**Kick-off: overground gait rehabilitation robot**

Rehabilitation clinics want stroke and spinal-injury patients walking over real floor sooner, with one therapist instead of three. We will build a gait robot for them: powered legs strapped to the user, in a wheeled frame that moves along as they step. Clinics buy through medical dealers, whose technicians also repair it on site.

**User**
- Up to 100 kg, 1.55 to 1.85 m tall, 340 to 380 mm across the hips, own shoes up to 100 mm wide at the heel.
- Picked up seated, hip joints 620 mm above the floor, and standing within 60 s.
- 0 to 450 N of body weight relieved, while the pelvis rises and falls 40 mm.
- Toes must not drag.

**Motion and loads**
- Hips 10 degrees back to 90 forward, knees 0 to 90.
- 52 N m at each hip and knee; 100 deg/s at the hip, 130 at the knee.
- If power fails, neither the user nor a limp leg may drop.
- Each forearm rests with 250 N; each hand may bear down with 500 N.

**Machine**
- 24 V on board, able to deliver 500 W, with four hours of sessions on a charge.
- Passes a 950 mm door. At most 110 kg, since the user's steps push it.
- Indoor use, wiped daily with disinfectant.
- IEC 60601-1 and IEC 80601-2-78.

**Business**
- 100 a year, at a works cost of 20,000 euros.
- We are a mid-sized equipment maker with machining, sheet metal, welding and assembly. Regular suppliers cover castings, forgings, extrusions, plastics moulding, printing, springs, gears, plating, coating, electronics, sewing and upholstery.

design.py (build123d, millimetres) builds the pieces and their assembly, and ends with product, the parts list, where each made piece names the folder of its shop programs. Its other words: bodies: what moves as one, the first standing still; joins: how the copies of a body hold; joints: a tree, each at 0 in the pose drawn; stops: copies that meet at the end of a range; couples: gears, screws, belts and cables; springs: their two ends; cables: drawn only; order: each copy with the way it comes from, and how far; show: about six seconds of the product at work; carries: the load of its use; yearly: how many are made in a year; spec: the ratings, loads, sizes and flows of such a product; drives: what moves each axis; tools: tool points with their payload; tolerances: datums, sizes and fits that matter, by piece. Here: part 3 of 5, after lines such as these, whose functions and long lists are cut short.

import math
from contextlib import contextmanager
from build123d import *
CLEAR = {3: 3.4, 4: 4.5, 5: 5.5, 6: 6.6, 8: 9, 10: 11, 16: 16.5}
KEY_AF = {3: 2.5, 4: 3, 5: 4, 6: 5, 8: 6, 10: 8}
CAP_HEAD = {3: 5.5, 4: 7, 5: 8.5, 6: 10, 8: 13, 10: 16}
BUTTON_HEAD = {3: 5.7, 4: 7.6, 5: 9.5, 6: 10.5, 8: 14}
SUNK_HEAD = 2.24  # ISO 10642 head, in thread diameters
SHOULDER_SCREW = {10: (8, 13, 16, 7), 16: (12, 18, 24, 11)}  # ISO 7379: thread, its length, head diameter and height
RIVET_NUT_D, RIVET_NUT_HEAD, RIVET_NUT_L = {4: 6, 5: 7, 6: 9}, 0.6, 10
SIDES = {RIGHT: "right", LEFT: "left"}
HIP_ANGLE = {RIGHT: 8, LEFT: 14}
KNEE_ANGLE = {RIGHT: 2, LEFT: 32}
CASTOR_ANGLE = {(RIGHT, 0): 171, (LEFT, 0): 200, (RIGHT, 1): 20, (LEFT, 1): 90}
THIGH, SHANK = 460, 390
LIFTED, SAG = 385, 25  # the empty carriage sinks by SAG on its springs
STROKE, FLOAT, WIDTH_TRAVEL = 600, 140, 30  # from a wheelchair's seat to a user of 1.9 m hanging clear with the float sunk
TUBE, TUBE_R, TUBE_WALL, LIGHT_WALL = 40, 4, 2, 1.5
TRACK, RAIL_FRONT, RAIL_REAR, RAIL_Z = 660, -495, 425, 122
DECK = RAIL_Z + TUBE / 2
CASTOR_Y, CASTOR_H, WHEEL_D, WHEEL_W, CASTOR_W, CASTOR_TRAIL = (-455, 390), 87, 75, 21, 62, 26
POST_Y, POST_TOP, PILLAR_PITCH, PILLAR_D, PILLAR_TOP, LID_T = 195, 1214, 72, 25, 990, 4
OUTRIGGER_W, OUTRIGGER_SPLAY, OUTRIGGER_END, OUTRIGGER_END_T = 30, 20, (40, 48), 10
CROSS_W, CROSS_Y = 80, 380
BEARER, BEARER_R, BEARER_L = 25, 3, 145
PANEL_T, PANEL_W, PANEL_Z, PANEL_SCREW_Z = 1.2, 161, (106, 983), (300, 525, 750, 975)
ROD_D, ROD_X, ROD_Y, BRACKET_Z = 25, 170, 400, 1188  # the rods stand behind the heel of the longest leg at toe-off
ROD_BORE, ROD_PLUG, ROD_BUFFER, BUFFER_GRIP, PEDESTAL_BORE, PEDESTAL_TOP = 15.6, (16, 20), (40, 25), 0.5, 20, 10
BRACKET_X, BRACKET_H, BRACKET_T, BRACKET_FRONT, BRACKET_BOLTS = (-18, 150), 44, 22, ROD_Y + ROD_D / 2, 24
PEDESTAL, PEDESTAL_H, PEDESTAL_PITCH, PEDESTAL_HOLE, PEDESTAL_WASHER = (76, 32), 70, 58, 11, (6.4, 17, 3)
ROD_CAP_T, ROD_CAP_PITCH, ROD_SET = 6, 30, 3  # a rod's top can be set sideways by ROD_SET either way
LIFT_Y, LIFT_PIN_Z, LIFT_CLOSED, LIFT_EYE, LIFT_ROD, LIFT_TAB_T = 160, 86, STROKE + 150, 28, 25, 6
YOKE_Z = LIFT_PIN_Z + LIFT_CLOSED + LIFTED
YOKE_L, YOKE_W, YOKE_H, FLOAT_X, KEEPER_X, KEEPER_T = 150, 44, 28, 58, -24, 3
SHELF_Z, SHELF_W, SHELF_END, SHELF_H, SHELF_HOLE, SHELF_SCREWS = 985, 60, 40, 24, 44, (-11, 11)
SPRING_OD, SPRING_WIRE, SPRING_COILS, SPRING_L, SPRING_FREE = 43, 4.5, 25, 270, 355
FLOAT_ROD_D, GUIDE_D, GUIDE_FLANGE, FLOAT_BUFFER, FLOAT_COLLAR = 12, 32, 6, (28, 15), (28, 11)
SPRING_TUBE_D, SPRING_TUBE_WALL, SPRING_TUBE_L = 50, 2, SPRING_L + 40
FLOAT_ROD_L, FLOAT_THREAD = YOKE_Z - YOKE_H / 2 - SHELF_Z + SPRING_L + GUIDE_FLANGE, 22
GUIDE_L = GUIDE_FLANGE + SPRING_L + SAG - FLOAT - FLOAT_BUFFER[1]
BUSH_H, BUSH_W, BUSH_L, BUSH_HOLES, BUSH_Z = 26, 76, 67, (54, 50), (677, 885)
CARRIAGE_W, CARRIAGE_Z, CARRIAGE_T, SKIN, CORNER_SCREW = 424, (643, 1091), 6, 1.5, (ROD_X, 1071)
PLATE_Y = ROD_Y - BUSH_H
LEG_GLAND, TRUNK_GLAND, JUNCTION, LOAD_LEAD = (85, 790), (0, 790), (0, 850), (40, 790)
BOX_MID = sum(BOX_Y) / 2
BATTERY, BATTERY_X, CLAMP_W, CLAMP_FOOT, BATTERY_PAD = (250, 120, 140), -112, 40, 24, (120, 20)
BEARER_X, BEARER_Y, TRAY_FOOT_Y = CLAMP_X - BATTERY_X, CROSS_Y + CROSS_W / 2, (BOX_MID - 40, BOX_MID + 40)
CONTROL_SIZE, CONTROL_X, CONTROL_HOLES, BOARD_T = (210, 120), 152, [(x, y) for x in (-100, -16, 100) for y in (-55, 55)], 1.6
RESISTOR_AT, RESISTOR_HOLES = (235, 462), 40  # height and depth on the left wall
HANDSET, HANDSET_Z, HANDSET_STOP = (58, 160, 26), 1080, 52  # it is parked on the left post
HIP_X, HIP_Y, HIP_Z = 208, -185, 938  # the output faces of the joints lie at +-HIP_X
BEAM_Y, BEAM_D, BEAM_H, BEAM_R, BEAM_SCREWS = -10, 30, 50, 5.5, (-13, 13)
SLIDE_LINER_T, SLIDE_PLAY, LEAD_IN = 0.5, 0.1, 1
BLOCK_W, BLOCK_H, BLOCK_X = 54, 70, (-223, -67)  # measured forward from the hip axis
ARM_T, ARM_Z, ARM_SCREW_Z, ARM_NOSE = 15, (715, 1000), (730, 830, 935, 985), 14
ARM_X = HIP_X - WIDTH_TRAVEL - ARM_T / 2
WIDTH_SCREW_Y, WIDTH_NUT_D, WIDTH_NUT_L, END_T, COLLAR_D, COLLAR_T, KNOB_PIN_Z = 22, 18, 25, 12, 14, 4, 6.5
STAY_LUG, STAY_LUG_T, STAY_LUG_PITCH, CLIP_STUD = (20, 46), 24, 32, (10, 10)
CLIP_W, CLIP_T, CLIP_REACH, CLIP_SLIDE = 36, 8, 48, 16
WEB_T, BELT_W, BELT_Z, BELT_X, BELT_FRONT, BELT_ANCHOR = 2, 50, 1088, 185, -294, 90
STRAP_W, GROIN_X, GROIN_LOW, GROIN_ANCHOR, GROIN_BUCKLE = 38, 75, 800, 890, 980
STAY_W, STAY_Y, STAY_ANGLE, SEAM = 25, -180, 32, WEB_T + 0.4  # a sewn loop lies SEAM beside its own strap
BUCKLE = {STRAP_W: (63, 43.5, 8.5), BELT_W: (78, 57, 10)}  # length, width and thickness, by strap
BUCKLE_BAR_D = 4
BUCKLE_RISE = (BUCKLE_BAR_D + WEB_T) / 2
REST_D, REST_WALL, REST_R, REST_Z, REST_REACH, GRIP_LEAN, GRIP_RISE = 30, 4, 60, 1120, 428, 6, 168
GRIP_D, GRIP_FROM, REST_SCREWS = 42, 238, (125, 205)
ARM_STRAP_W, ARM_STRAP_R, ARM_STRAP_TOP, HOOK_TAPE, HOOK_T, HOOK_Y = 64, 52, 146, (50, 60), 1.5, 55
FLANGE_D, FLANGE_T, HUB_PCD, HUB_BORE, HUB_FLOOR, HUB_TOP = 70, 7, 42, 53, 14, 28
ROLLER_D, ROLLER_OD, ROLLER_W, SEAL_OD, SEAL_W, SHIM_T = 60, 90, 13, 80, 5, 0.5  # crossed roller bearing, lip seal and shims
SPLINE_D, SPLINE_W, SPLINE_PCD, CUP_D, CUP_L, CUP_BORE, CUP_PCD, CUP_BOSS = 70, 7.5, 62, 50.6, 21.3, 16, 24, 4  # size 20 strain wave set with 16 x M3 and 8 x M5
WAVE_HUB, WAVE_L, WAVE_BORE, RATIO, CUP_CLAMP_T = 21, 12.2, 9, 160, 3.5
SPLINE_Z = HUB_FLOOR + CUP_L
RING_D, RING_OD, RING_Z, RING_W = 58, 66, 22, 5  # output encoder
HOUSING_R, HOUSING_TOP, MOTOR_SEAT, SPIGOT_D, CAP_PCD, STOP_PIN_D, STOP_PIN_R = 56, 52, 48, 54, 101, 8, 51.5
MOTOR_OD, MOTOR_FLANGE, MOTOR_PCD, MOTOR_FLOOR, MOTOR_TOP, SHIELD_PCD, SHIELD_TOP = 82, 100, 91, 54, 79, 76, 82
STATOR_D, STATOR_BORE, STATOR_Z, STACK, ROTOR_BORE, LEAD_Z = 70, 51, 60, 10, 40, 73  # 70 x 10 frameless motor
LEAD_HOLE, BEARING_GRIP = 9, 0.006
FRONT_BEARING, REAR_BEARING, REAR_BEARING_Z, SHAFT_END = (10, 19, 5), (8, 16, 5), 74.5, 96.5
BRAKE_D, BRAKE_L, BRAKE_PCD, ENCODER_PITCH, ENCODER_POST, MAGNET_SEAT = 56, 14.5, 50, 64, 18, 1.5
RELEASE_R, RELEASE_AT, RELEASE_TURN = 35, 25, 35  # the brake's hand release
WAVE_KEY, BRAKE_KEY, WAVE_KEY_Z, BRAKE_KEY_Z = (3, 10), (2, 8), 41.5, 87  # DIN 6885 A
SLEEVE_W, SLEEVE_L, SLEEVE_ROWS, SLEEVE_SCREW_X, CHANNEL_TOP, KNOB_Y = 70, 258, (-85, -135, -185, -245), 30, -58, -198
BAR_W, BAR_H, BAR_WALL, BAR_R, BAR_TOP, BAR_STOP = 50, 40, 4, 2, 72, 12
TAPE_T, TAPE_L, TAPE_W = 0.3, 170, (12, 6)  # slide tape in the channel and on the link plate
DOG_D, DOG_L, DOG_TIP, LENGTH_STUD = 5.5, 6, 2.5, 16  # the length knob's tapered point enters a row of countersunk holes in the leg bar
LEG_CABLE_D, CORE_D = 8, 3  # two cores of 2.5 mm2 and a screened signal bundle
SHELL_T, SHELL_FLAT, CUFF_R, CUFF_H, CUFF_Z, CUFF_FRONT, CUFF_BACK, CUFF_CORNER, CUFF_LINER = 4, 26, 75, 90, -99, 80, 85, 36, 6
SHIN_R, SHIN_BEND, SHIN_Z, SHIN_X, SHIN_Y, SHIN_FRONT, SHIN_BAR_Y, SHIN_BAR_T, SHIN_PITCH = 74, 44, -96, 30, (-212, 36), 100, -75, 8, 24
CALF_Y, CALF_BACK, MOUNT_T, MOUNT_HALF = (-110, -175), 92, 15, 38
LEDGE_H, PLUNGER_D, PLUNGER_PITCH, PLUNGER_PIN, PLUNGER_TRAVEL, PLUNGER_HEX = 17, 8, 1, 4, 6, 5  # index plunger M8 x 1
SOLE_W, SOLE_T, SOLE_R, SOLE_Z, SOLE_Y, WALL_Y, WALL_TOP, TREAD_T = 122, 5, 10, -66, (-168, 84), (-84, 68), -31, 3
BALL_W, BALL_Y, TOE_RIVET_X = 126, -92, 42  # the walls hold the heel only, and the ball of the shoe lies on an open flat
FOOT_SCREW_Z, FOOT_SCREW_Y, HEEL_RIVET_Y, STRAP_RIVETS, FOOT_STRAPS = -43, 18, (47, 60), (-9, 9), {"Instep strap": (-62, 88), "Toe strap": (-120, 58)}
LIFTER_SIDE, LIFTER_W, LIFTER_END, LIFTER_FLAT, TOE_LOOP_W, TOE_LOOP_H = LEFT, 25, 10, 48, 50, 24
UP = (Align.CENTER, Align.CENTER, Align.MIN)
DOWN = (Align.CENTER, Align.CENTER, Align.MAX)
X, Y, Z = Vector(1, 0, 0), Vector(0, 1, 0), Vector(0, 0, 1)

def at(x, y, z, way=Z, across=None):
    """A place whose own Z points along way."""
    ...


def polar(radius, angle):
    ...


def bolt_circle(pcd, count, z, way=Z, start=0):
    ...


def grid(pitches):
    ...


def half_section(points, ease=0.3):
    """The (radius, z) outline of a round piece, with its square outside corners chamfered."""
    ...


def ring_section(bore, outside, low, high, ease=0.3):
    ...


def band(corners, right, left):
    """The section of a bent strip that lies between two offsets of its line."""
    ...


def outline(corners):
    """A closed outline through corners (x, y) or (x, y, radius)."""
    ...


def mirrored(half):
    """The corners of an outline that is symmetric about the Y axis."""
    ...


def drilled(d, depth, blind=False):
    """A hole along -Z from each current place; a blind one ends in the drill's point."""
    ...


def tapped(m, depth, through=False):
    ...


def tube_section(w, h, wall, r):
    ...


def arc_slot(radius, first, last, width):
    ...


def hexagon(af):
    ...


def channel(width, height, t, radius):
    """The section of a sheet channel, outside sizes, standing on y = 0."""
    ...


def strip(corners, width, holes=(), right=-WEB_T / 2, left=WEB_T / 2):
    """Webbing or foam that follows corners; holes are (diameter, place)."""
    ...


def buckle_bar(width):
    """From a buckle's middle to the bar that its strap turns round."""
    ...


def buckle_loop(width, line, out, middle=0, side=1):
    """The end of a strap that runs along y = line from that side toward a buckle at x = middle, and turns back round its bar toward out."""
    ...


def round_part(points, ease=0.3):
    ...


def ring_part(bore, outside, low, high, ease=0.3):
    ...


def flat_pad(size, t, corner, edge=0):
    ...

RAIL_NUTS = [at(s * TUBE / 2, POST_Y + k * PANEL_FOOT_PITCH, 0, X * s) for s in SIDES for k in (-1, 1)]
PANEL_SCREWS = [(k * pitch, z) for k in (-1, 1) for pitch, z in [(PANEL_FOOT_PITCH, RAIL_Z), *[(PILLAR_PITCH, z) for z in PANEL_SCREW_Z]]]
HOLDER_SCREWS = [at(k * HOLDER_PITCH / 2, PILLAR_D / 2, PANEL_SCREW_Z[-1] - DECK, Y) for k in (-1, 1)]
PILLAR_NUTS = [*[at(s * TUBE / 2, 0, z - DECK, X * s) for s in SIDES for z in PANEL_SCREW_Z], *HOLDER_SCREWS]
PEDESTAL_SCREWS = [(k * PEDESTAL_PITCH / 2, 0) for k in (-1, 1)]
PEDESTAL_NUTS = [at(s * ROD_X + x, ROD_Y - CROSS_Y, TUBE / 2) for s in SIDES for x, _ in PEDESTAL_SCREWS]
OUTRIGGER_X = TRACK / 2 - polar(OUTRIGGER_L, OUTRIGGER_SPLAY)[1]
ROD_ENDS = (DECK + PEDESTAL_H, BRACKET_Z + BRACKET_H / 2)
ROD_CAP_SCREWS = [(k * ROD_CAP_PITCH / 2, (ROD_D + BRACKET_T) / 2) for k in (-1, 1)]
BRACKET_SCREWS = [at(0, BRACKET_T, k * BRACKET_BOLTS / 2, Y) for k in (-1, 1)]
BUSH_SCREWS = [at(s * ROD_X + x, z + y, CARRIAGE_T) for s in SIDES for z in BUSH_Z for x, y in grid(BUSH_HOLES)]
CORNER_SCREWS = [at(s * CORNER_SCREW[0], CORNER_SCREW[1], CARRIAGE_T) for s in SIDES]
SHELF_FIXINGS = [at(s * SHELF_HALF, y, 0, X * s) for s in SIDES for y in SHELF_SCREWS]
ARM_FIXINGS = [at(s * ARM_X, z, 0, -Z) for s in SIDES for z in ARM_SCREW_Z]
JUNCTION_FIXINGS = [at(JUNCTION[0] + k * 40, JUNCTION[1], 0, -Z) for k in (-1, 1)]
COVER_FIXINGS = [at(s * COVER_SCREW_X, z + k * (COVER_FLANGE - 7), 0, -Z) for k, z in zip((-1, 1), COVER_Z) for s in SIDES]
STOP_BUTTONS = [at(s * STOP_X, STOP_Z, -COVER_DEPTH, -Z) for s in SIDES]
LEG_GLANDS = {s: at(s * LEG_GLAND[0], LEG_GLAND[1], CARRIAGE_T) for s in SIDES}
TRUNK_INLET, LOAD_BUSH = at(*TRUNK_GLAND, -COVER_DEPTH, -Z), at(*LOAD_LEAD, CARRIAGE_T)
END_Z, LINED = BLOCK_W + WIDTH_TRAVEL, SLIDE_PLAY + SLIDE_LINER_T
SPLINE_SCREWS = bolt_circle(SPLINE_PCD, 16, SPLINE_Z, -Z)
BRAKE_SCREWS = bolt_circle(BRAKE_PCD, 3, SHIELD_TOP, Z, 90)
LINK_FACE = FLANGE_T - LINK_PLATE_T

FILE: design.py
# The foot is drawn below the ankle axis with X across and -Y forward.
SOLE_HALF = SOLE_W / 2 - SOLE_T / 2 - SOLE_R
HEEL_RIVETS = [at(k * (SOLE_W / 2 + WEB_T), y, FOOT_SCREW_Z, X * k) for y in HEEL_RIVET_Y for k in (-1, 1)]
INSTEP_RIVETS = [at(k * (SOLE_W / 2 + WEB_T), FOOT_STRAPS["Instep strap"][0] + step, FOOT_SCREW_Z, X * k) for step in STRAP_RIVETS for k in (-1, 1)]
TOE_RIVETS = [at(k * TOE_RIVET_X, FOOT_STRAPS["Toe strap"][0] + step, SOLE_Z + SOLE_T / 2 + WEB_T) for step in STRAP_RIVETS for k in (-1, 1)]


def sole_outline(inset):
    ball, half = BALL_W / 2 - inset, SOLE_HALF - 1 - inset
    return outline(mirrored([(ball, SOLE_Y[0] + inset, 26), (ball, BALL_Y - inset, 8), (half, BALL_Y - inset, 4), (half, SOLE_Y[1] - inset, 14)]))


def make_foot_plate():
    low = SOLE_Z - SOLE_T / 2
    with BuildPart() as plate:
        extrude(Plane.XZ.offset(-WALL_Y[0]) * Pos(0, low) * channel(SOLE_W, WALL_TOP - low, SOLE_T, SOLE_R - SOLE_T / 2), amount=WALL_Y[1] - WALL_Y[0], dir=Y)
        fillet(plate.edges().filter_by(Axis.X).group_by(Axis.Z)[-1], 8)
        extrude(Pos(0, 0, low) * sole_outline(0), amount=SOLE_T)
        with Locations(*[at(s * SOLE_W / 2, k * FOOT_SCREW_Y, FOOT_SCREW_Z, X * s) for s in SIDES for k in (-1, 1)]):
            drilled(CLEAR[6], SOLE_T)
        with Locations(*HEEL_RIVETS, *INSTEP_RIVETS, *TOE_RIVETS):
            drilled(4.2, SOLE_T + WEB_T)
    return plate.part


def make_tread():
    with BuildPart() as tread:
        extrude(sole_outline(0.5), amount=TREAD_T)
        with Locations(*[(place.position.X, place.position.Y) for place in TOE_RIVETS]):
            Hole(6.5)  # round the rivets' caps
    return tread.part


def foot_strap(name, start, rivets):
    """One half, from its rivets to the buckle on top of the shoe."""
    rise = FOOT_STRAPS[name][1]
    return strip([*start, (start[-1][0], SOLE_Z + rise, min(rise - 42, 28)), *buckle_loop(STRAP_W, SOLE_Z + rise, 1)], STRAP_W, [(4.2, Pos(0, 0, step) * rivets) for step in STRAP_RIVETS])


def make_instep_strap():
    x = (SOLE_W + WEB_T) / 2
    return foot_strap("Instep strap", [(x, FOOT_SCREW_Z - 13)], at(x, FOOT_SCREW_Z, 0, X))


def make_toe_strap():
    floor = SOLE_Z + (SOLE_T + WEB_T) / 2
    return foot_strap("Toe strap", [(TOE_RIVET_X - 13, floor), ((BALL_W - WEB_T) / 2, floor, 6)], at(TOE_RIVET_X, floor, 0, Y))


# The toe lifter runs from the toe strap's buckle to the lowest rivets of the shin shell.
TOE_BUCKLE = Vector(0, FOOT_STRAPS["Toe strap"][0], SOLE_Z + FOOT_STRAPS["Toe strap"][1] + BUCKLE_RISE)
LIFTER_RUN = Vector(0, SHELL_FLAT / 2 - SHIN_X, SHANK + CALF_Y[1] + STRAP_RIVETS[0]) - TOE_BUCKLE
LIFTER_L, LIFTER_LEAN, LIFTER_TIP = LIFTER_RUN.length, LIFTER_RUN.get_angle(Z), TOE_LOOP_W / 2 + 2 * WEB_T


def make_toe_lifter():
    """Flat shock cord in a V, drawn as stretched; Y runs up from the toe strap's buckle."""
    x = SHIN_R + 1.5 * WEB_T
    line = mirrored([(x, LIFTER_L + LIFTER_END), (x, LIFTER_L - LIFTER_FLAT, 20), (LIFTER_TIP, TOE_LOOP_H - WEB_T, 2 * WEB_T)])
    return strip(line, LIFTER_W, [(4.2, at(k * x, LIFTER_L, 0, X)) for k in (-1, 1)])


def make_toe_loop():  # hook-and-loop band, wound twice round the toe strap's buckle and the lifter's tip; let out, it eases the pull on a long shank
    half, under, top = BUCKLE[STRAP_W][1] / 2 + 1.5 * WEB_T, BUCKLE_RISE + WEB_T, LIFTER_W / 2 + 2 * WEB_T

    def crest(x, lap):
        place = Vector(x, TOE_LOOP_H + lap).rotate(Axis.Z, -LIFTER_LEAN)
        return place.X, place.Y

    line = [(3 * WEB_T - half, under)]
    for lap in (0, SEAM):
        r = 1.5 * WEB_T + lap
        line += [(x * (half + lap), y * (under + lap), r) for x, y in ((1, 1), (1, -1), (-1, -1), (-1, 1))]
        line += [(*crest(-top - lap, lap), r), (*crest(top, lap), r)]
    return strip([*line[:-1], crest(LIFTER_W / 2, SEAM)], TOE_LOOP_W)


def make_heel_strap():
    x = (SOLE_W + WEB_T) / 2
    return strip(mirrored([(x, HEEL_RIVET_Y[0] - 9), (x, SOLE_Y[1] + 14, 30)]), 25, [(4.2, at(k * x, y, 0, X)) for y in HEEL_RIVET_Y for k in (-1, 1)])


# ================================================================ Bought parts

def socket_screw(m, length, head, af):
    top, tip = head[-1][1], 0.12 * m
    with BuildPart() as screw:
        revolve(half_section([(0, -length), (m / 2 - tip, -length), (m / 2, tip - length), *head, (0, top)], 0), Axis.Z)
        extrude(Pos(0, 0, top) * hexagon(af), amount=0.4 * m, dir=-Z, mode=Mode.SUBTRACT)
    return screw.part


def make_cap_screw(m, length):
    r = CAP_HEAD[m] / 2
    return socket_screw(m, length, [(m / 2, 0), (r, 0), (r, 0.9 * m), (r - 0.1 * m, m)], KEY_AF[m])


def make_button_screw(m, length):
    r, k = BUTTON_HEAD[m] / 2, 0.55 * m
    return socket_screw(m, length, [(m / 2, 0), (r, 0), (r, 0.15 * k), (0.85 * r, 0.55 * k), (0.5 * r, k)], 0.62 * m)


def make_countersunk_screw(m, length):
    r = SUNK_HEAD * m / 2
    return socket_screw(m, length, [(m / 2, m / 2 - r), (r, 0)], 0.62 * m)


def make_shoulder_screw(d, length):
    m, thread, head, k = SHOULDER_SCREW[d]
    return socket_screw(m, thread, [(m / 2, 0), (d / 2 - 0.01, 0), (d / 2 - 0.01, length), (head / 2, length), (head / 2, length + k - 0.5), (head / 2 - 0.5, length + k)], d / 2)


def make_gib_screw():
    length = (SLEEVE_W - BAR_W) / 2
    return socket_screw(6, length, [(3, 0)], 3)


def make_nut(m, af, height):
    with BuildPart() as nut:
        extrude(hexagon(af), amount=height)
        Hole(m / 2)
    return nut.part


def make_lock_nut(m, af, height, overall):
    with BuildPart() as nut:
        extrude(hexagon(af), amount=height)
        Cylinder(0.45 * af, overall, align=UP)
        Hole(m / 2)
    return nut.part


def make_washer(bore, outside, t):
    return ring_part(bore, outside, 0, t, 0)


def make_dowel(d, length):
    return ring_part(0, d, 0, length)


def make_spring_pin(d, length):
    return ring_part(0.6 * d, d, 0, length, 0.2)


def make_rivet(grip):
    """Its two caps are its washers."""
    return round_part([(0, 1.4), (4, 1.1), (6, 0.3), (6, 0), (2, 0), (2, -grip), (6, -grip), (6, -grip - 0.3), (4, -grip - 1.1), (0, -grip - 1.4)], 0)


def make_clinch_nut():
    return round_part([(2, -0.9), (2.7, -0.9), (2.7, 0), (3.95, 0), (3.95, 2), (2, 2)], 0)


def make_rivet_nut(m):
    r = RIVET_NUT_D[m] / 2
    return round_part([(m / 2, -RIVET_NUT_L), (r, -RIVET_NUT_L), (r, -RIVET_NUT_HEAD), (r + RIVET_NUT_HEAD, 0), (m / 2, 0)], 0)


def make_cable_bush():
    r = LEAD_HOLE / 2
    return round_part([(r - 0.8, 1), (r + 1, 1), (r + 1, 0), (r, 0), (r, -5.6), (r - 0.8, -5.6)], 0)


def make_round_plug():
    r = REST_D / 2 - REST_WALL + 0.04
    return round_part([(0, 4), (REST_D / 2 - 2, 4), (REST_D / 2, 2), (REST_D / 2, 0), (r, 0), (r, -11), (r - 1.6, -11), (r - 1.6, 0), (0, 0)], 0)


def make_clinch_standoff():
    return ring_part(3, 4.2, 0, 8, 0)


def make_standoff(length):
    with BuildPart() as standoff:
        extrude(hexagon(5.5), amount=length)
        Cylinder(1.5, 4, align=DOWN)
        with Locations(at(0, 0, length)):
            drilled(3, 5)
    return standoff.part


def make_key(width, length):
    with BuildPart() as key:
        with BuildSketch():
            SlotOverall(length, width)
        extrude(amount=width)
    return key.part


def make_flanged_bush(bore, length):
    r = bore / 2
    return round_part([(r + 0.02, 1), (r + 4, 1), (r + 4, 0), (r + 1, 0), (r + 1, 1.5 - length), (r + 0.7, 1 - length), (r + 0.02, 1 - length)], 0)


def make_slide_tape(width):
    with BuildPart() as tape:
        Box(TAPE_L, width, TAPE_T, align=UP)
    return tape.part


def make_slide_liner():
    """Strip, wrapped into the hip block's window; its edges are bevelled."""
    with BuildPart() as liner:
        extrude(tube_section(BEAM_D + 2 * LINED, BEAM_H + 2 * LINED, SLIDE_LINER_T, BEAM_R + LINED), amount=BLOCK_W)
        chamfer([edge for face in liner.faces().filter_by(Axis.Z) for edge in face.inner_wires()[0].edges()], 0.4)
    return liner.part


def make_bearing_ring(size, outer):
    bore, outside, width = size
    split = bore + 0.325 * (outside - bore)
    return ring_part(split + 0.4, outside, 0, width) if outer else ring_part(bore, split, 0, width)


def make_tube_plug(size, wall, corner):
    with BuildPart() as plug:
        add(flat_pad((size, size), 5, corner, 2))
        extrude(tube_section(size - 2 * wall, size - 2 * wall, 1.4, corner - wall), amount=13, dir=-Z)
    return plug.part


def make_buffer(bore, outside, height):
    return ring_part(bore, outside, 0, height, 1)


COLLAR_SCREW = at((FLOAT_ROD_D + FLOAT_COLLAR[0]) / 4, 3.5, FLOAT_COLLAR[1] / 2, Y)


def make_float_collar():
    outside, width = FLOAT_COLLAR
    with BuildPart() as collar:
        revolve(ring_section(FLOAT_ROD_D, outside, 0, width), Axis.Z)
        Box(outside, 1.5, width, align=(Align.MIN, Align.CENTER, Align.MIN), mode=Mode.SUBTRACT)
        with Locations(COLLAR_SCREW):
            Cylinder(CAP_HEAD[4] / 2 + 0.2, outside, align=UP, mode=Mode.SUBTRACT)
            drilled(CLEAR[4], COLLAR_SCREW.position.Y)
            tapped(4, outside, through=True)
    return collar.part


def make_grip_plug():
    r = REST_D / 2 - REST_WALL + 0.04
    return round_part([(0, 5), (GRIP_D / 2 - 4, 5), (GRIP_D / 2 - 1, 3.5), (GRIP_D / 2, 0), (r, 0), (r, -13), (r - 1.6, -13), (r - 1.6, 0), (0, 0)], 0)


CASTOR_AXLE = at(CASTOR_TRAIL, 0, WHEEL_D / 2 - CASTOR_H, Y, X)
CASTOR_GAP = CASTOR_W - 2 * WHEEL_W


def make_castor_stem():
    with BuildPart() as stem:
        revolve(half_section([(0, 15), (4, 15), (5, 14), (5, -36), (0, -36)], 0), Axis.Z)
        extrude(hexagon(17), amount=3, dir=-Z)
    return stem.part


def make_castor_fork():
    with BuildPart() as fork:
        with Locations((0, 0, -3.1)):
            Cylinder(15, 38, align=DOWN)
        with Locations(CASTOR_AXLE):
            Cylinder(WHEEL_D / 2 - 3, CASTOR_GAP - 1)
        extrude(Plane.XZ * outline([(0, -6), (CASTOR_TRAIL + 24, -9, 25), (CASTOR_TRAIL + 43, -36, 4), (CASTOR_TRAIL, -50), (0, -36)]), amount=CASTOR_GAP / 2 - 0.6, both=True)
        extrude(Plane.XZ * band([(CASTOR_TRAIL + 30, -19), (CASTOR_TRAIL + 42, -32, 8), (CASTOR_TRAIL + 56, -36)], -2.5, 2.5), amount=17, both=True)  # brake pedal
        with Locations(*[CASTOR_AXLE * Pos(0, 0, k * (CASTOR_W - WHEEL_W) / 2) for k in (-1, 1)]):
            Cylinder(WHEEL_D / 2 + 1, WHEEL_W + 1, mode=Mode.SUBTRACT)
        with Locations(CASTOR_AXLE):
            Cylinder(4.05, CASTOR_W, mode=Mode.SUBTRACT)
        Cylinder(5.05, 36.1, align=DOWN, mode=Mode.SUBTRACT)
    return fork.part


def make_castor_wheels():
    r, a, b = WHEEL_D / 2 - 6, CASTOR_GAP / 2, CASTOR_W / 2
    half = [(0, b + 1), (r - 8, b + 0.5), (r - 6, b - 1.5), (r - 4, b), (r, b), (r, a), (8, a), (8, a - 0.4), (4, a - 0.4)]
    return round_part(half + [(x, -z) for x, z in reversed(half)], 0)


def make_castor_tyre():
    with BuildPart() as tyre:
        revolve(ring_section(WHEEL_D - 12, WHEEL_D, -WHEEL_W / 2, WHEEL_W / 2, 0), Axis.Z)
        fillet(tyre.edges().filter_by(GeomType.CIRCLE).group_by(SortBy.RADIUS)[-1], 4)
    return tyre.part


def make_ball_bush_block():
    with BuildPart() as block:
        extrude(Plane.XZ * outline(mirrored([(BUSH_W / 2, 0), (BUSH_W / 2, 42), (18, 42), (12, 51.5)])), amount=BUSH_L / 2, both=True)
        with Locations(at(0, 0, BUSH_H, Y)):
            Cylinder(ROD_D / 2 + 0.02, BUSH_L, mode=Mode.SUBTRACT)
        with Locations(*[at(x, y, 0, -Z) for x, y in grid(BUSH_HOLES)]):
            drilled(8, 18)
    return block.part


LIFT_MOTOR_X, LIFT_GEAR = -46, (18, 63)

def make_actuator_housing():
    top = LIFT_CLOSED - 22
    with BuildPart() as housing:
        with BuildSketch(Plane.XY.offset(LIFT_GEAR[0])):
            with Locations((LIFT_MOTOR_X / 2, 0)):
                SlotCenterToCenter(-LIFT_MOTOR_X, 52)
        extrude(amount=LIFT_GEAR[1] - LIFT_GEAR[0])
        fillet(housing.edges().filter_by(Axis.Z, reverse=True), 2.5)
        extrude(Plane.XZ * outline(mirrored([(LIFT_EYE / 2, -LIFT_EYE / 2, 13), (LIFT_EYE / 2, LIFT_GEAR[0] + 1)])), amount=LIFT_EYE / 2, both=True)
        with Locations((0, 0, -1.5)):
            Box(2 * LIFT_EYE, LIFT_TAB_T + 0.6, LIFT_EYE, mode=Mode.SUBTRACT)
        with Locations(at(0, LIFT_EYE / 2, 0, Y)):
            drilled(10.2, LIFT_EYE)
        r = LIFT_ROD / 2 + 0.1
        revolve(half_section([(r, LIFT_GEAR[1]), (19, LIFT_GEAR[1]), (19, top - 14), (20.5, top - 14), (20.5, top), (r, top)], 0), Axis.Z)
    return housing.part


def make_actuator_motor():
    return round_part([(0, 0), (21, 0), (21, 89), (18, 92), (0, 92)], 0)


def make_actuator_rod():
    with BuildPart() as rod:
        revolve(half_section([(0, LIFT_GEAR[1] - LIFT_CLOSED), (LIFT_ROD / 2, LIFT_GEAR[1] - LIFT_CLOSED), (LIFT_ROD / 2, 10.5), (LIFT_ROD / 2 - 2, 12.5), (0, 12.5)], 0), Axis.Z)
        with Locations(at(0, LIFT_ROD / 2, 0, Y)):
            drilled(10.2, LIFT_ROD)
    return rod.part


def make_load_pin():
    """Its keeper flag holds the measuring axis upright."""
    with BuildPart() as pin:
        revolve(half_section([(0, -YOKE_W), (4.99, -YOKE_W), (4.99, 0), (8.5, 0), (8.5, 14), (0, 14)], 0.8), Axis.Z)
        with BuildSketch():
            with Locations((KEEPER_X / 2, 0)):
                SlotCenterToCenter(-KEEPER_X, 14)
            with Locations((KEEPER_X, 0)):
                Circle(CLEAR[5] / 2, mode=Mode.SUBTRACT)
        extrude(amount=KEEPER_T)
    return pin.part


def make_circular_spline():
    with BuildPart() as spline:
        revolve(ring_section(CUP_D + 0.2, SPLINE_D, SPLINE_Z, SPLINE_Z + SPLINE_W, 0.5), Axis.Z)
        with Locations(*SPLINE_SCREWS):
            drilled(3.5, SPLINE_W)
    return spline.part


def make_flexspline():
    r, low, top = CUP_D / 2, HUB_FLOOR, SPLINE_Z + SPLINE_W
    with BuildPart() as cup:
        revolve(half_section([(CUP_BORE / 2, low), (16, low), (16, low + 1), (r - 2.5, low + 1), (r - 0.3, low + 3), (r - 0.3, SPLINE_Z - 1), (r, SPLINE_Z), (r, top), (r - 1, top), (r - 1, low + 3.3), (r - 2.8, low + 1.7),
                              (16, low + 1.7), (16, low + CUP_BOSS), (CUP_BORE / 2, low + CUP_BOSS)]), Axis.Z)
        with Locations(*bolt_circle(CUP_PCD, 8, low + CUP_BOSS)):
            drilled(5.5, CUP_BOSS)
    return cup.part


def keyway(bore, key, low, high):
    with Locations((0, 0, low)):
        Box(key[0], bore / 2 + 0.4 * key[0] + 0.2, high - low, align=(Align.CENTER, Align.MIN, Align.MIN), mode=Mode.SUBTRACT)


def make_wave_generator():
    r, low, top = CUP_D / 2 - 1.1, SPLINE_Z, SPLINE_Z + SPLINE_W - 0.3
    with BuildPart() as plug:
        revolve(half_section([(WAVE_BORE / 2, low), (r, low), (r, top), (r - 2, top), (r - 2, top - 2), (r - 5, top - 2), (r - 5, top), (WAVE_HUB / 2, top), (WAVE_HUB / 2, low + WAVE_L), (WAVE_BORE / 2, low + WAVE_L)], 0.2), Axis.Z)
        keyway(WAVE_BORE, WAVE_KEY, low, low + WAVE_L)
    return plug.part


def make_roller_ring(outer):
    """A ring of the crossed roller bearing; the rollers are the ridge on the inner one."""
    p, h, low, mid, top = 37.1, 3.4, FLANGE_T, FLANGE_T + ROLLER_W / 2, FLANGE_T + ROLLER_W
    if outer:
        return round_part([(p + 0.25, low), (ROLLER_OD / 2, low), (ROLLER_OD / 2, top), (p + 0.25, top), (p + 0.25, mid + h), (p + 0.25 + h, mid), (p + 0.25, mid - h)], 0.6)
    return round_part([(ROLLER_D / 2, low), (p - 0.25, low), (p - 0.25, mid - h), (p + 0.15, mid - h), (p + h + 0.15, mid), (p + 0.15, mid + h), (p - 0.25, mid + h), (p - 0.25, top), (ROLLER_D / 2, top)], 0.6)


def make_lip_seal():
    r, o, low, top = FLANGE_D / 2, SEAL_OD / 2, LINK_FACE, LINK_FACE + SEAL_W
    return round_part([(o, low), (o, top), (o - 1.2, top), (o - 1.2, low + 1.2), (r + 1.8, low + 1.2), (r + 1.8, top - 0.4), (r + 1, top - 0.4), (r, top - 1.4), (r + 1, low + 1), (r + 1, low)])


def make_o_ring():
    with BuildPart() as ring:
        Torus(51 / 2 + 0.75, 0.75)
    return ring.part


def make_stator_stack():
    with BuildPart() as stack:
        revolve(ring_section(STATOR_BORE, STATOR_D, STATOR_Z, STATOR_Z + STACK), Axis.Z)
        with Locations(*[Rot(0, 0, 20 * k) * Pos(STATOR_BORE / 2, 0, STATOR_Z) for k in range(18)]):
            Box(2.4, 1.2, STACK, align=UP, mode=Mode.SUBTRACT)
    return stack.part


def make_end_winding():
    return round_part([(STATOR_BORE / 2 + 1.3, 0), (STATOR_D / 2 - 2, 0), (STATOR_D / 2 - 2, 3.5), (STATOR_D / 2 - 3.5, 5), (STATOR_BORE / 2 + 2.8, 5), (STATOR_BORE / 2 + 1.3, 3.5)], 0)


def make_hall_board():
    with BuildPart() as board:
        extrude(Pos(0, 0, STATOR_Z + STACK + 5) * arc_slot(29, 225, 315, 6), amount=1.6, dir=Z)
    return board.part


def make_rotor():
    with BuildPart() as rotor:
        revolve(ring_section(ROTOR_BORE, STATOR_BORE - 1.2, STATOR_Z - 2, STATOR_Z + STACK + 2), Axis.Z)
    return rotor.part


def make_brake_body():
    low, top, r = SHIELD_TOP, SHIELD_TOP + BRAKE_L, BRAKE_D / 2
    with BuildPart() as body:
        revolve(half_section([(7.5, low), (r, low), (r, top), (7.5, top), (7.5, low + 4.6), (21.5, low + 4.6), (21.5, low + 2), (7.5, low + 2)], 0), Axis.Z)
        with Locations(*[place * Pos(0, 0, BRAKE_L) for place in BRAKE_SCREWS]):
            drilled(3.2, BRAKE_L)
    return body.part


def make_brake_disc():
    low, bore = SHIELD_TOP, REAR_BEARING[0] / 2
    with BuildPart() as disc:
        revolve(half_section([(bore, low + 0.5), (7, low + 0.5), (7, low + 2), (21, low + 2), (21, low + 4.5), (7, low + 4.5), (7, low + 9.5), (bore, low + 9.5)], 0), Axis.Z)
        keyway(2 * bore, BRAKE_KEY, low, low + BRAKE_L)
    return disc.part


def make_brake_release():
    """A cam ring on the brake's back, with a thumb lever; held over, it lifts the armature, and it springs back when let go."""
    with BuildPart() as lever:
        with BuildSketch():
            Circle(20)
            Rectangle(RELEASE_R, 8, align=(Align.MIN, Align.CENTER))
            Circle(10, mode=Mode.SUBTRACT)
        extrude(amount=1.5)
        with Locations((RELEASE_R - 4, 0)):
            Box(8, 3, 6, align=UP)
    return lever.part


def make_motor_encoder():
    with BuildPart() as module:
        with BuildSketch():
            SlotCenterToCenter(ENCODER_PITCH, 7)
            RectangleRounded(30, 18, 3)
            with GridLocations(ENCODER_PITCH, 0, 2, 1):
                Circle(1.6, mode=Mode.SUBTRACT)
        extrude(amount=BOARD_T)
        Box(5, 5, 1, align=DOWN)
    return module.part


def make_encoder_ring():
    return ring_part(RING_D, RING_OD, RING_Z, RING_Z + RING_W)


def make_read_head():
    return round_part([(0, 1.8), (4.5, 1.8), (4.5, 0), (3, 0), (3, RING_OD / 2 + 0.6 - HOUSING_R), (0, RING_OD / 2 + 0.6 - HOUSING_R)])


def make_star_knob(d, m, stud, dog=False):
    """DIN 6336, with a stud, or with a plain bore and a cross hole if stud is 0."""
    height = 0.65 * d
    with BuildPart() as knob:
        with BuildSketch(Plane.XY.offset(height / 2)) as star:
            Circle(d / 2)
            with PolarLocations(0.56 * d, 7):
                Circle(0.15 * d, mode=Mode.SUBTRACT)
            fillet(star.vertices(), 0.06 * d)
        extrude(amount=height / 2)
        revolve(half_section([(0, 0), (d, 0), (d, 0.4 * height), (0.3 * d, height), (0, height)], 0), Axis.Z, mode=Mode.INTERSECT)
        Cylinder(m / 2 + 3, height / 2, align=UP)
        if stud:
            Cylinder(m / 2, stud, align=DOWN)
        else:
            with Locations(at(0, 0, 0, -Z)):
                drilled(m, m + 6)
            with Locations(at(m, 0, KNOB_PIN_Z, X)):
                drilled(3, 2 * m)
        if dog:
            revolve(half_section([(0, -stud), (m / 2, -stud), (DOG_D / 2, (DOG_D - m) / 2 - stud), (DOG_D / 2, -stud - BAR_WALL), (DOG_TIP / 2, -stud - DOG_L), (0, -stud - DOG_L)], 0), Axis.Z)
    return knob.part


def make_plunger_body():
    with BuildPart() as body:
        extrude(hexagon(10), amount=PLUNGER_HEX)
        Cylinder(PLUNGER_D / 2, LEDGE_H, align=DOWN)
        Hole(PLUNGER_PIN / 2 + 0.03)
    return body.part


def make_plunger():
    r, tip, low = PLUNGER_PIN / 2, -LEDGE_H - PLUNGER_TRAVEL, PLUNGER_HEX
    return round_part([(0, tip), (r - 0.4, tip), (r, tip + 0.4), (r, low), (5, low), (5, low + 6), (8, low + 11), (8, low + 14), (5, low + 17), (0, low + 18)], 0)


def make_conduit_gland():
    with BuildPart() as gland:
        extrude(hexagon(20), amount=5)
        revolve(half_section([(0, -8), (8, -8), (8, 0), (10, 0), (10, 15), (8.5, 19), (0, 19)], 0), Axis.Z)
        with Locations(at(0, 0, 19)):
            drilled(14.2, 12)
            drilled(11, 27)
    return gland.part


def make_cable_gland():
    """Drawn shut on its cable."""
    with BuildPart() as gland:
        extrude(hexagon(19), amount=5.5)
        revolve(half_section([(0, -8), (8, -8), (8, 0), (9.4, 0), (9.4, 18), (6, 23), (0, 23)], 0), Axis.Z)
        with Locations(at(0, 0, 23)):
            drilled(LEG_CABLE_D, 31)
        with Locations(at(0, 0, -8, -Z)):
            drilled(11, 20)
    return gland.part


ELBOW_RISE, ELBOW_REACH = 13, 22


def make_conduit_elbow():
    with BuildPart() as elbow:
        revolve(half_section([(0, -10), (8, -10), (8, 0), (11, 0), (11, 19), (6, 24), (0, 24)], 0), Axis.Z)
        with Locations(at(0, 0, ELBOW_RISE, X)):
            Cylinder(9.5, ELBOW_REACH, align=UP)
        with Locations(at(ELBOW_REACH, 0, ELBOW_RISE, X)):
            drilled(14.2, ELBOW_REACH + 6)
        with Locations(at(0, 0, -10, -Z)):
            drilled(11, 10 + ELBOW_RISE)
    return elbow.part


def make_panel_socket():
    return round_part([(0, -10), (8, -10), (8, 0), (11, 0), (11, 3), (9, 3), (9, 13), (7, 13), (7, 2), (0, 2)], 0)


LEG_PLUG_L = 62
PLUG_OUTLET = at(19, 0, LEG_PLUG_L - 13, X)


def make_leg_plug():
    with BuildPart() as plug:
        revolve(half_section([(0, 2), (7, 2), (7, 13), (9, 13), (9, 3.5), (15, 3.5), (15, 24), (13, 26), (13, LEG_PLUG_L - 2), (11, LEG_PLUG_L), (0, LEG_PLUG_L)], 0), Axis.Z)
        with Locations(PLUG_OUTLET):
            Cylinder(8, 19, align=DOWN)
    return plug.part


def make_stop_button():
    return round_part([(0, -47), (10.5, -47), (10.5, -13), (11, -13), (11, 0), (14.75, 0), (14.75, 11), (9.1, 11), (9.1, 4), (0, 4)], 0)


def make_stop_nut():
    return ring_part(22, 29, 0, 7)


def make_stop_head():
    return round_part([(0, 9), (9, 9), (9, 20), (20, 20), (20, 30), (17, 36), (10, 39), (0, 39)], 0)


def make_handset():
    with BuildPart() as handset:
        add(flat_pad(HANDSET[:2], HANDSET[2], 18, 6))
        with BuildSketch(Plane.XY.offset(HANDSET[2])):
            with Locations((0, -34)):  # keys: up and down, start and pause, faster and slower
                with GridLocations(22, 24, 2, 3):
                    Circle(8)
            with Locations((0, 18)):  # battery gauge
                RectangleRounded(36, 12, 2)
        extrude(amount=1)
        with Locations((0, HANDSET_STOP, HANDSET[2])):
            drilled(18.2, 7)
    return handset.part


def make_antenna():
    return round_part([(0, -10), (8, -10), (8, 0), (24, 0), (24, 8), (20, 14), (0, 16)], 0)


def make_rocker_switch():
    with BuildPart() as switch:
        Box(19, 12.7, 11, align=DOWN)
        Box(7.8, 4.8, 17, align=DOWN)
        Box(21, 15, 2, align=UP)
        extrude(Plane.XZ * outline([(-8.3, 2), (8.3, 2), (8.3, 5), (0, 3), (-8.3, 3)]), amount=5, both=True)
    return switch.part


def make_battery():
    with BuildPart() as pack:
        Box(*BATTERY, align=UP)
        fillet(pack.edges(), 5)
    return pack.part


def screwed_block(size, pitch, hole):
    with BuildPart() as block:
        Box(*size, align=UP)
        with GridLocations(0, pitch, 1, 2):
            Hole(hole / 2)
    return block.part


def make_brake_resistor():
    return screwed_block((20, 50, 15), RESISTOR_HOLES, 3)


def make_terminal_block():
    with BuildPart() as block:
        add(screwed_block((50, 92, 14), 80, CLEAR[4]))
        with Locations(*[(k * 19, 0, 14) for k in (-1, 1)]):  # the legs' blade fuses
            Box(5, 19, 12, align=UP)
    return block.part


def make_buckle(strap):
    """Closed; the strap runs along X."""
    (length, width, t), bar = BUCKLE[strap], buckle_bar(strap)
    with BuildPart() as buckle:
        add(flat_pad((length, width), t, 2, 0.8).moved(Pos(0, 0, -t / 2)))
        with Locations(*[(k * (bar + 1), 0) for k in (-1, 1)]):
            Box(12, strap + 1, t, mode=Mode.SUBTRACT)
        with Locations(*[at(k * bar, 0, 0, Y) for k in (-1, 1)]):
            Cylinder(BUCKLE_BAR_D / 2, strap + 2)
        with Locations(*[(-4, k * (width / 2 + 6)) for k in (-1, 1)]):  # finger bays
            Cylinder(12, t, mode=Mode.SUBTRACT)
        with Locations((11, 0, t / 2)):
            Box(0.8, width, 2, mode=Mode.SUBTRACT)
    return buckle.part


def make_hook_tape():
    return flat_pad(HOOK_TAPE, HOOK_T, 3)


def make_sling_clip():
    """Its stud sits at the origin; the webbing pulls at the round bar, toward -X."""
    with BuildPart() as clip:
        with BuildSketch():
            add(outline([(-CLIP_REACH - CLIP_T / 2 - 1, -CLIP_W / 2, 3), (16, -CLIP_W / 2, 17), (16, CLIP_W / 2, 17), (-CLIP_REACH - CLIP_T / 2 - 1, CLIP_W / 2, 3)]))
            with Locations((-CLIP_SLIDE / 2, 0)):
                SlotCenterToCenter(CLIP_SLIDE, CLIP_STUD[0] - 0.8, mode=Mode.SUBTRACT)  # the stud clicks through this throat
            with Locations((-3, -8.5), (-3, 8.5)):
                SlotOverall(12, 1.5, mode=Mode.SUBTRACT)
            Circle(CLIP_STUD[0] / 2 + 0.1, mode=Mode.SUBTRACT)
            with Locations((-CLIP_SLIDE, 0)):
                Circle(SHOULDER_SCREW[CLIP_STUD[0]][2] / 2 + 0.5, mode=Mode.SUBTRACT)
            with Locations((-CLIP_REACH, 0)):
                Rectangle(2 * CLIP_T, STAY_W + 1, mode=Mode.SUBTRACT)
        extrude(amount=CLIP_T / 2, both=True)
        with Locations(at(-CLIP_REACH, 0, 0, Y)):
            Cylinder(CLIP_T / 2 - 0.05, STAY_W + 2)
    return clip.part


def make_hand_bulb():
    with BuildPart() as bulb:
        with BuildSketch(Plane.XZ):
            with BuildLine():
                Polyline((0, -86), (0, -10), (2.5, -10), (2.5, 12), (4, 12), (4, 0), (7, 0), (7, -10))
                Spline((7, -10), (16, -26), (20, -48), (15, -72), (5, -86))
                Line((5, -86), (0, -86))
            make_face()
        revolve(axis=Axis.Z)
    return bulb.part


# ================================================================ Where each copy lies, what carries it, and when it goes in

PLACES, BODIES, STEPS = {}, {"frame": []}, [[]]
JOINS, JOINTS, STOPS, COUPLES, SPRINGS, DRIVES, TOOLS, CABLES = [], [], [], [], [], [], [], []
CAP, BUTTON, SUNK = "Cap screw", "Button screw", "Countersunk screw"
HERE, OVER = Location(), Rot(180, 0, 0)


def point(frame, *xyz):
    return [round(v, 3) for v in (frame * Pos(*xyz)).position]


def direction(frame, way):
    return [round(v, 5) + 0.0 for v in (frame * Pos(way)).position - frame.position]


def put(name, body, place, way=Z, travel=60, join=None, **how):
    """Places a copy, which comes from its own direction way; join is (kind, other copies)."""
    PLACES.setdefault(name, []).append(place)
    copy = f"{name}-{len(PLACES[name])}"
    BODIES.setdefault(body, []).append(copy)
    STEPS[-1].append({"put": [copy], **(how or {"from": direction(place, way), "travel": travel})})
    if join:
        JOINS.extend([copy, other, join[0]] for other in join[1:])
    return copy


@contextmanager
def together():
    """What is put inside goes in at one step, the way of the first."""
    STEPS.append([])
    yield
    steps = STEPS.pop()
    STEPS[-1].append({**steps[0], "put": [copy for step in steps for copy in step["put"]]})


@contextmanager
def bench(name, frame, *moves):
    """What is put inside is built aside first, and then goes in as one; the moves lead from its place outward."""
    STEPS.append([])
    yield
    steps = STEPS.pop()
    STEPS[0].append({"group": name, "steps": steps})
    STEPS[-1].append({"put": ["@" + name], "path": [direction(frame, move) for move in moves]})


def several(name, body, frame, places, travel, join=None):
    """Like copies that come along their own Z, one step for each direction."""
    batches, names = {}, []
    for place in places:
        batches.setdefault(tuple(direction(frame * place, Z)), []).append(frame * place)
    for batch in batches.values():
        with together():
            names += [put(name, body, place, Z, travel, join) for place in batch]
    return names


def screws(kind, m, length, body, frame, places, rise=0):
    return several(f"{kind} M{m}x{length}", body, frame, [place * Pos(0, 0, rise) for place in places], length + 2)


def gland(body, place, wall=None, kind="Conduit gland"):
    put(kind, body, place, Z, 15)
    if wall:
        put("Gland nut", body, place * Pos(0, 0, -wall) * OVER, Z, 10 - wall + 0.5)


def buckled(body, buckle, place, *straps):
    """A buckle with a strap, given as (piece, place), threaded round each of its bars; gives the straps."""
    put(buckle, body, place)
    return [put(piece, body, where, in_place="threaded") for piece, where in straps]


def halves(piece, frame):
    return [(piece, frame * at(0, 0, 0, Z * k, X * k)) for k in (-1, 1)]


def joint(name, kind, on, moves, frame, axis, span=None, **more):
    JOINTS.append({"name": name, "type": kind, "on": on, "moves": moves, "at": point(frame, 0, 0, 0), "axis": direction(frame, axis), **({"range": list(span)} if span else {}), **more})


def stop(name, value, *between):
    STOPS.append({"joint": name, "at": value, "between": list(between)})


def via(body, frame, *stations):
    """Points of a cable, each (x, y, z, direction) in a frame."""
    return [[body, point(frame, x, y, z), direction(frame, Vector(way).normalized())] for x, y, z, way in stations]


def along(body, frame, *heights):
    """Points of a cable on a fitting's axis."""
    return via(body, frame, *[(0, 0, z, Z * math.copysign(1, heights[-1] - heights[0])) for z in heights])


def cable(d, *runs, finish="black rubber"):
    CABLES.append({"d": d, "finish": finish, "through": sum(runs, [])})


def cores(s, run, starts=([], [], []), ends=([], [], [])):
    """The leg cable without its jacket: minus, plus and the signal bundle, side by side along the joints' axis."""
    for k, colour, start, end in zip((-1, 0, 1), ("black", "red", "grey"), starts, ends):
        cable(CORE_D, start, [[body, [x + s * k * CORE_D, y, z], way] for body, (x, y, z), way in run], end, finish=f"{colour} rubber")


def pillar_frame(s, k):
    return at(s * TRACK / 2, POST_Y + k * PILLAR_PITCH, DECK, Z, X * k)


def bracket_frame(s):
    return at(s * OUTRIGGER_X, BRACKET_FRONT, BRACKET_Z, Z * -s, X * -s)


def weld_frame():
    cross = put("Cross member", "frame", Pos(0, CROSS_Y, RAIL_Z))
    put("Lift tab", "frame", at(0, LIFT_Y, LIFT_PIN_Z, X, Y), -Y, 45, ("weld", cross))
    bearers = [put("Box bearer", "frame", Pos(s * BEARER_X, BEARER_Y, DECK - BEARER / 2), Y, 30, ("weld", cross)) for s in SIDES]
    rails = [put("Base rail", "frame", Pos(s * TRACK / 2, 0, RAIL_Z), X * s, 60, ("weld", cross)) for s in SIDES]
    shorts = {}
    for s, rail in zip(SIDES, rails):
        x = s * TRACK / 2
        post = put("Post", "frame", Pos(x, POST_Y, DECK), Z, 60, ("weld", rail))
        put("Post cap", "frame", Pos(x, POST_Y, POST_TOP - LID_T), Z, 20, ("weld", post))
        outrigger = put("Outrigger", "frame", at(x, POST_Y + TUBE / 2, BRACKET_Z, Z * -s, Vector(*polar(1, 90 + s * OUTRIGGER_SPLAY))), X, 30, ("weld", post))
        put("Outrigger end", "frame", bracket_frame(s) * at(0, -OUTRIGGER_END_T, 0, Y, X), Z, 20, ("weld", outrigger))
        for k in (-1, 1):
            short = put("Pillar post", "frame", pillar_frame(s, k), Z, 60, ("weld", rail))
            put("Pillar cap", "frame", at(x, POST_Y, PILLAR_TOP - LID_T, Z, X * k), Y, 120, ("weld", short, post))
            shorts[short] = pillar_frame(s, k)
        for y in CASTOR_Y:
            put("Castor boss", "frame", Pos(x, y, CASTOR_H), -Z, 20, ("weld", rail))
    several("Rivet nut M6", "frame", Pos(0, CROSS_Y, RAIL_Z), PEDESTAL_NUTS, 15, ("crimp", cross))
    for short, place in shorts.items():
        several("Rivet nut M4", "frame", place, PILLAR_NUTS, 15, ("crimp", short))
    for s, rail, bearer in zip(SIDES, rails, bearers):
        several("Rivet nut M4", "frame", Pos(s * TRACK / 2, 0, RAIL_Z), RAIL_NUTS, 15, ("crimp", rail))
        several("Tube plug", "frame", Pos(s * TRACK / 2, 0, RAIL_Z), [at(0, RAIL_FRONT, 0, -Y, X), at(0, RAIL_REAR, 0, Y, X)], 20, ("press", rail))
        several("Rivet nut M5", "frame", HERE, [Pos(s * BEARER_X, y, DECK) for y in TRAY_FOOT_Y], 15, ("crimp", bearer))
        put("Bearer plug", "frame", at(s * BEARER_X, BEARER_Y + BEARER_L, DECK - BEARER / 2, Y, X), Z, 20, ("press", bearer))


def fit_castor(s, end):
    name = f"{SIDES[s]} {('front', 'rear')[end]} castor"
    stem = Pos(s * TRACK / 2, CASTOR_Y[end], CASTOR_H)
    fork = stem * Rot(0, 0, CASTOR_ANGLE[s, end])
    axle = fork * CASTOR_AXLE
    with together():
        put("Castor stem", "frame", stem, -Z, 25)
        put("Castor fork", name, fork)
        put("Castor wheels", name + " wheels", axle)
        for k in (-1, 1):
            put("Castor tyre", name + " wheels", axle * Pos(0, 0, k * (CASTOR_W - WHEEL_W) / 2))
    joint(name + " swivel", "hinge", "frame", name, stem, Z)
    joint(name + " wheel", "hinge", name, name + " wheels", axle, Z)


def dress_pillar(s):
    for name, k in (("Outer pillar panel", s), ("Inner pillar panel", -s)):
        panel = at(s * TRACK / 2 + k * (TUBE + PANEL_T) / 2, POST_Y, 0, X, Y)
        put(name, "frame", panel, Z * k, 30)
        screws(BUTTON, 4, 10, "frame", panel, [at(y, z, k * PANEL_T / 2, Z * k) for y, z in PANEL_SCREWS])
        screws(BUTTON, 4, 12, "frame", pillar_frame(s, k), HOLDER_SCREWS)  # they take a holder for the tablet or a drain bag


def stand_rod(s):
    axis, foot, tops = Pos(s * ROD_X, ROD_Y), Pos(s * ROD_X, ROD_Y, DECK), [Pos(x, y, PEDESTAL_H) for x, y in PEDESTAL_SCREWS]
    with bench(f"{SIDES[s]} rod", HERE, Z * 10, -Y * 60):
        rod = put("Guide rod", "frame", axis)
        several("Rod plug", "frame", axis, [at(0, 0, z - k * ROD_PLUG[1], Z * k) for k, z in zip((-1, 1), ROD_ENDS)], 25, ("press", rod))
        put("Lower rod bracket", "frame", foot, -Z, 20)
        put(f"{CAP} M8x25", "frame", foot * at(0, 0, PEDESTAL_H - PEDESTAL_TOP, -Z), Z, PEDESTAL_H + 20)
    several("Pedestal washer", "frame", foot, tops, 10)
    screws(CAP, 6, 90, "frame", foot, tops, PEDESTAL_WASHER[2])
    put("Rod buffer", "frame", foot * Pos(0, 0, PEDESTAL_H), Z, ROD_ENDS[1] - DECK, ("press", rod))


def hang_rod(s):
    """The upper bracket and its cap follow when the carriage is on."""
    cap = Pos(s * ROD_X, ROD_Y, ROD_ENDS[1])
    put("Upper rod bracket", "frame", bracket_frame(s), Y, 50)
    screws(CAP, 8, 35, "frame", bracket_frame(s), BRACKET_SCREWS)
    put("Rod cap", "frame", cap, Z, 15)
    screws(CAP, 6, 16, "frame", cap, [Pos(x, y) for x, y in ROD_CAP_SCREWS], ROD_CAP_T)
    screws(BUTTON, 8, 20, "frame", cap, [HERE], ROD_CAP_T)


CARRIAGE, YOKE, ACTUATOR, TRAY = at(0, PLATE_Y, 0, -Y, X), Pos(0, LIFT_Y, YOKE_Z), at(0, LIFT_Y, LIFT_PIN_Z, Z, Y), Pos(0, BOX_MID, DECK)
SEATED = {f"{SIDES[s]} {name}": 80 - angles[s] for s in SIDES for name, angles in (("hip", HIP_ANGLE), ("knee", KNEE_ANGLE))}
SHELF, TERMINALS = Pos(0, LIFT_Y, SHELF_Z), CARRIAGE * at(*JUNCTION, 0, -Z, Y)


def fit_float():
    shelf = put("Float shelf", "carriage", SHELF)
    seats = [SHELF * Pos(s * FLOAT_X, 0) for s in SIDES]
    bushes = several("Float bush", "carriage", Pos(0, 0, SHELF_H / 2), seats, 25, ("press", shelf))
    with bench("yoke", HERE, Z * (FLOAT_ROD_L + 30)):
        put("Lift yoke", "lift", YOKE)
        for s, place in zip(SIDES, seats):
            rod = put("Float rod", "lift", YOKE * Pos(s * FLOAT_X, 0, -YOKE_H / 2), -Z, 30)
            ring = place * Pos(0, 0, SHELF_H / 2 + 1 + SAG)
            collar = put("Float collar", "lift", ring, -Z, FLOAT_ROD_L, ("clamp", rod))
            screws(CAP, 4, 12, "lift", ring, [COLLAR_SCREW])
    for place in seats:
        foot = place * Pos(0, 0, -SPRING_L - GUIDE_FLANGE)
        spring = put("Float spring", "carriage", foot * Pos(0, 0, GUIDE_FLANGE), -Z, FLOAT_ROD_L)
        buffer = put("Float buffer", "lift", foot * Pos(0, 0, GUIDE_L), -Z, FLOAT_ROD_L)
        put("Spring guide", "lift", foot, -Z, FLOAT_ROD_L)
        put("Large washer", "lift", foot * OVER, Z, 20)
        screws(CAP, 8, 20, "lift", foot, [OVER], 2)
        put("Spring tube", "carriage", place, -Z, FLOAT_ROD_L, ("glue", shelf))
        SPRINGS.append({"copy": spring, "from": ["lift", point(place, 0, 0, -SPRING_L)], "to": ["carriage", point(place, 0, 0, 0)]})
    joint("lift", "slide", "frame", "lift", YOKE, Z, (-LIFTED, STROKE - LIFTED), after=SEATED)
    joint("float", "slide", "lift", "carriage", SHELF, Z, (SAG - FLOAT, SAG), after={"lift": STROKE - LIFTED})
    stop("float", SAG, bushes[1], collar)
    stop("float", SAG - FLOAT, shelf, buffer)


def fit_carriage():
    with bench("carriage", HERE, Z * (ROD_ENDS[1] - CARRIAGE_Z[0] + 10), -Y * 200):
        plate = put("Carriage plate", "carriage", CARRIAGE)
        several("Ball bush block", "carriage", CARRIAGE, [at(s * ROD_X, z, 0, -Z, X) for s in SIDES for z in BUSH_Z], 30)
        screws(BUTTON, 8, 20, "carriage", CARRIAGE, BUSH_SCREWS)
        put("Cable bush", "carriage", CARRIAGE * LOAD_BUSH, Z, 10, ("press", plate))
        for s in SIDES:
            gland("carriage", CARRIAGE * LEG_GLANDS[s])
            put("Pelvis arm", "carriage", at(s * ARM_X, BEAM_Y, HIP_Z, X, Y), -X, 30)
        screws(CAP, 8, 25, "carriage", CARRIAGE, ARM_FIXINGS)
        with bench("float", HERE, Z * (SPRING_TUBE_L + 30)):
            fit_float()
        screws(CAP, 8, 35, "carriage", SHELF, SHELF_FIXINGS, ARM_T)
        with together():
            rod = put("Actuator rod", "lift", YOKE, -Z, STROKE)
            housing = put("Actuator housing", "frame", ACTUATOR)
            put("Actuator motor", "frame", ACTUATOR * Pos(LIFT_MOTOR_X, 0, LIFT_GEAR[1]))
        put("Load pin", "lift", YOKE * at(0, YOKE_W / 2, 0, Y, X), Z, YOKE_W + 5)
        screws(CAP, 5, 12, "lift", YOKE, [at(KEEPER_X, YOKE_W / 2, 0, Y)], KEEPER_T)
        put("Terminal block", "carriage", TERMINALS, Z, 20)
        screws(CAP, 4, 20, "carriage", CARRIAGE, JUNCTION_FIXINGS, 14)
        with bench("carriage cover", HERE, Y * 120):
            put("Carriage cover", "carriage", CARRIAGE)
            for place in STOP_BUTTONS:
                with together():
                    put("Stop button", "carriage", CARRIAGE * place, Z, 55)
                    put("Stop button head", "carriage", CARRIAGE * place)
                put("Stop button nut", "carriage", CARRIAGE * place * Pos(0, 0, -SKIN) * OVER, Z, 50)
            gland("carriage", CARRIAGE * TRUNK_INLET, SKIN)
        screws(BUTTON, 4, 8, "carriage", CARRIAGE, COVER_FIXINGS, SKIN)
    for s in SIDES:
        hang_rod(s)
    screws(BUTTON, 6, 8, "carriage", CARRIAGE, CORNER_SCREWS)
    screws(CAP, 10, 40, "frame", ACTUATOR, [at(0, LIFT_EYE / 2, 0, Y)])
    put("Lock nut M10", "frame", ACTUATOR * at(0, -LIFT_EYE / 2, 0, -Y, Z), Z, 20)
    DRIVES.append({"joint": "lift", "by": [housing, rod], "rated": 2700, "peak": 2700, "speed": 9, "brake": True})


CONTROLLER, PARKED = TRAY * Pos(CONTROL_X, 0, 8), at((TRACK + TUBE) / 2, POST_Y, HANDSET_Z, X, Y)
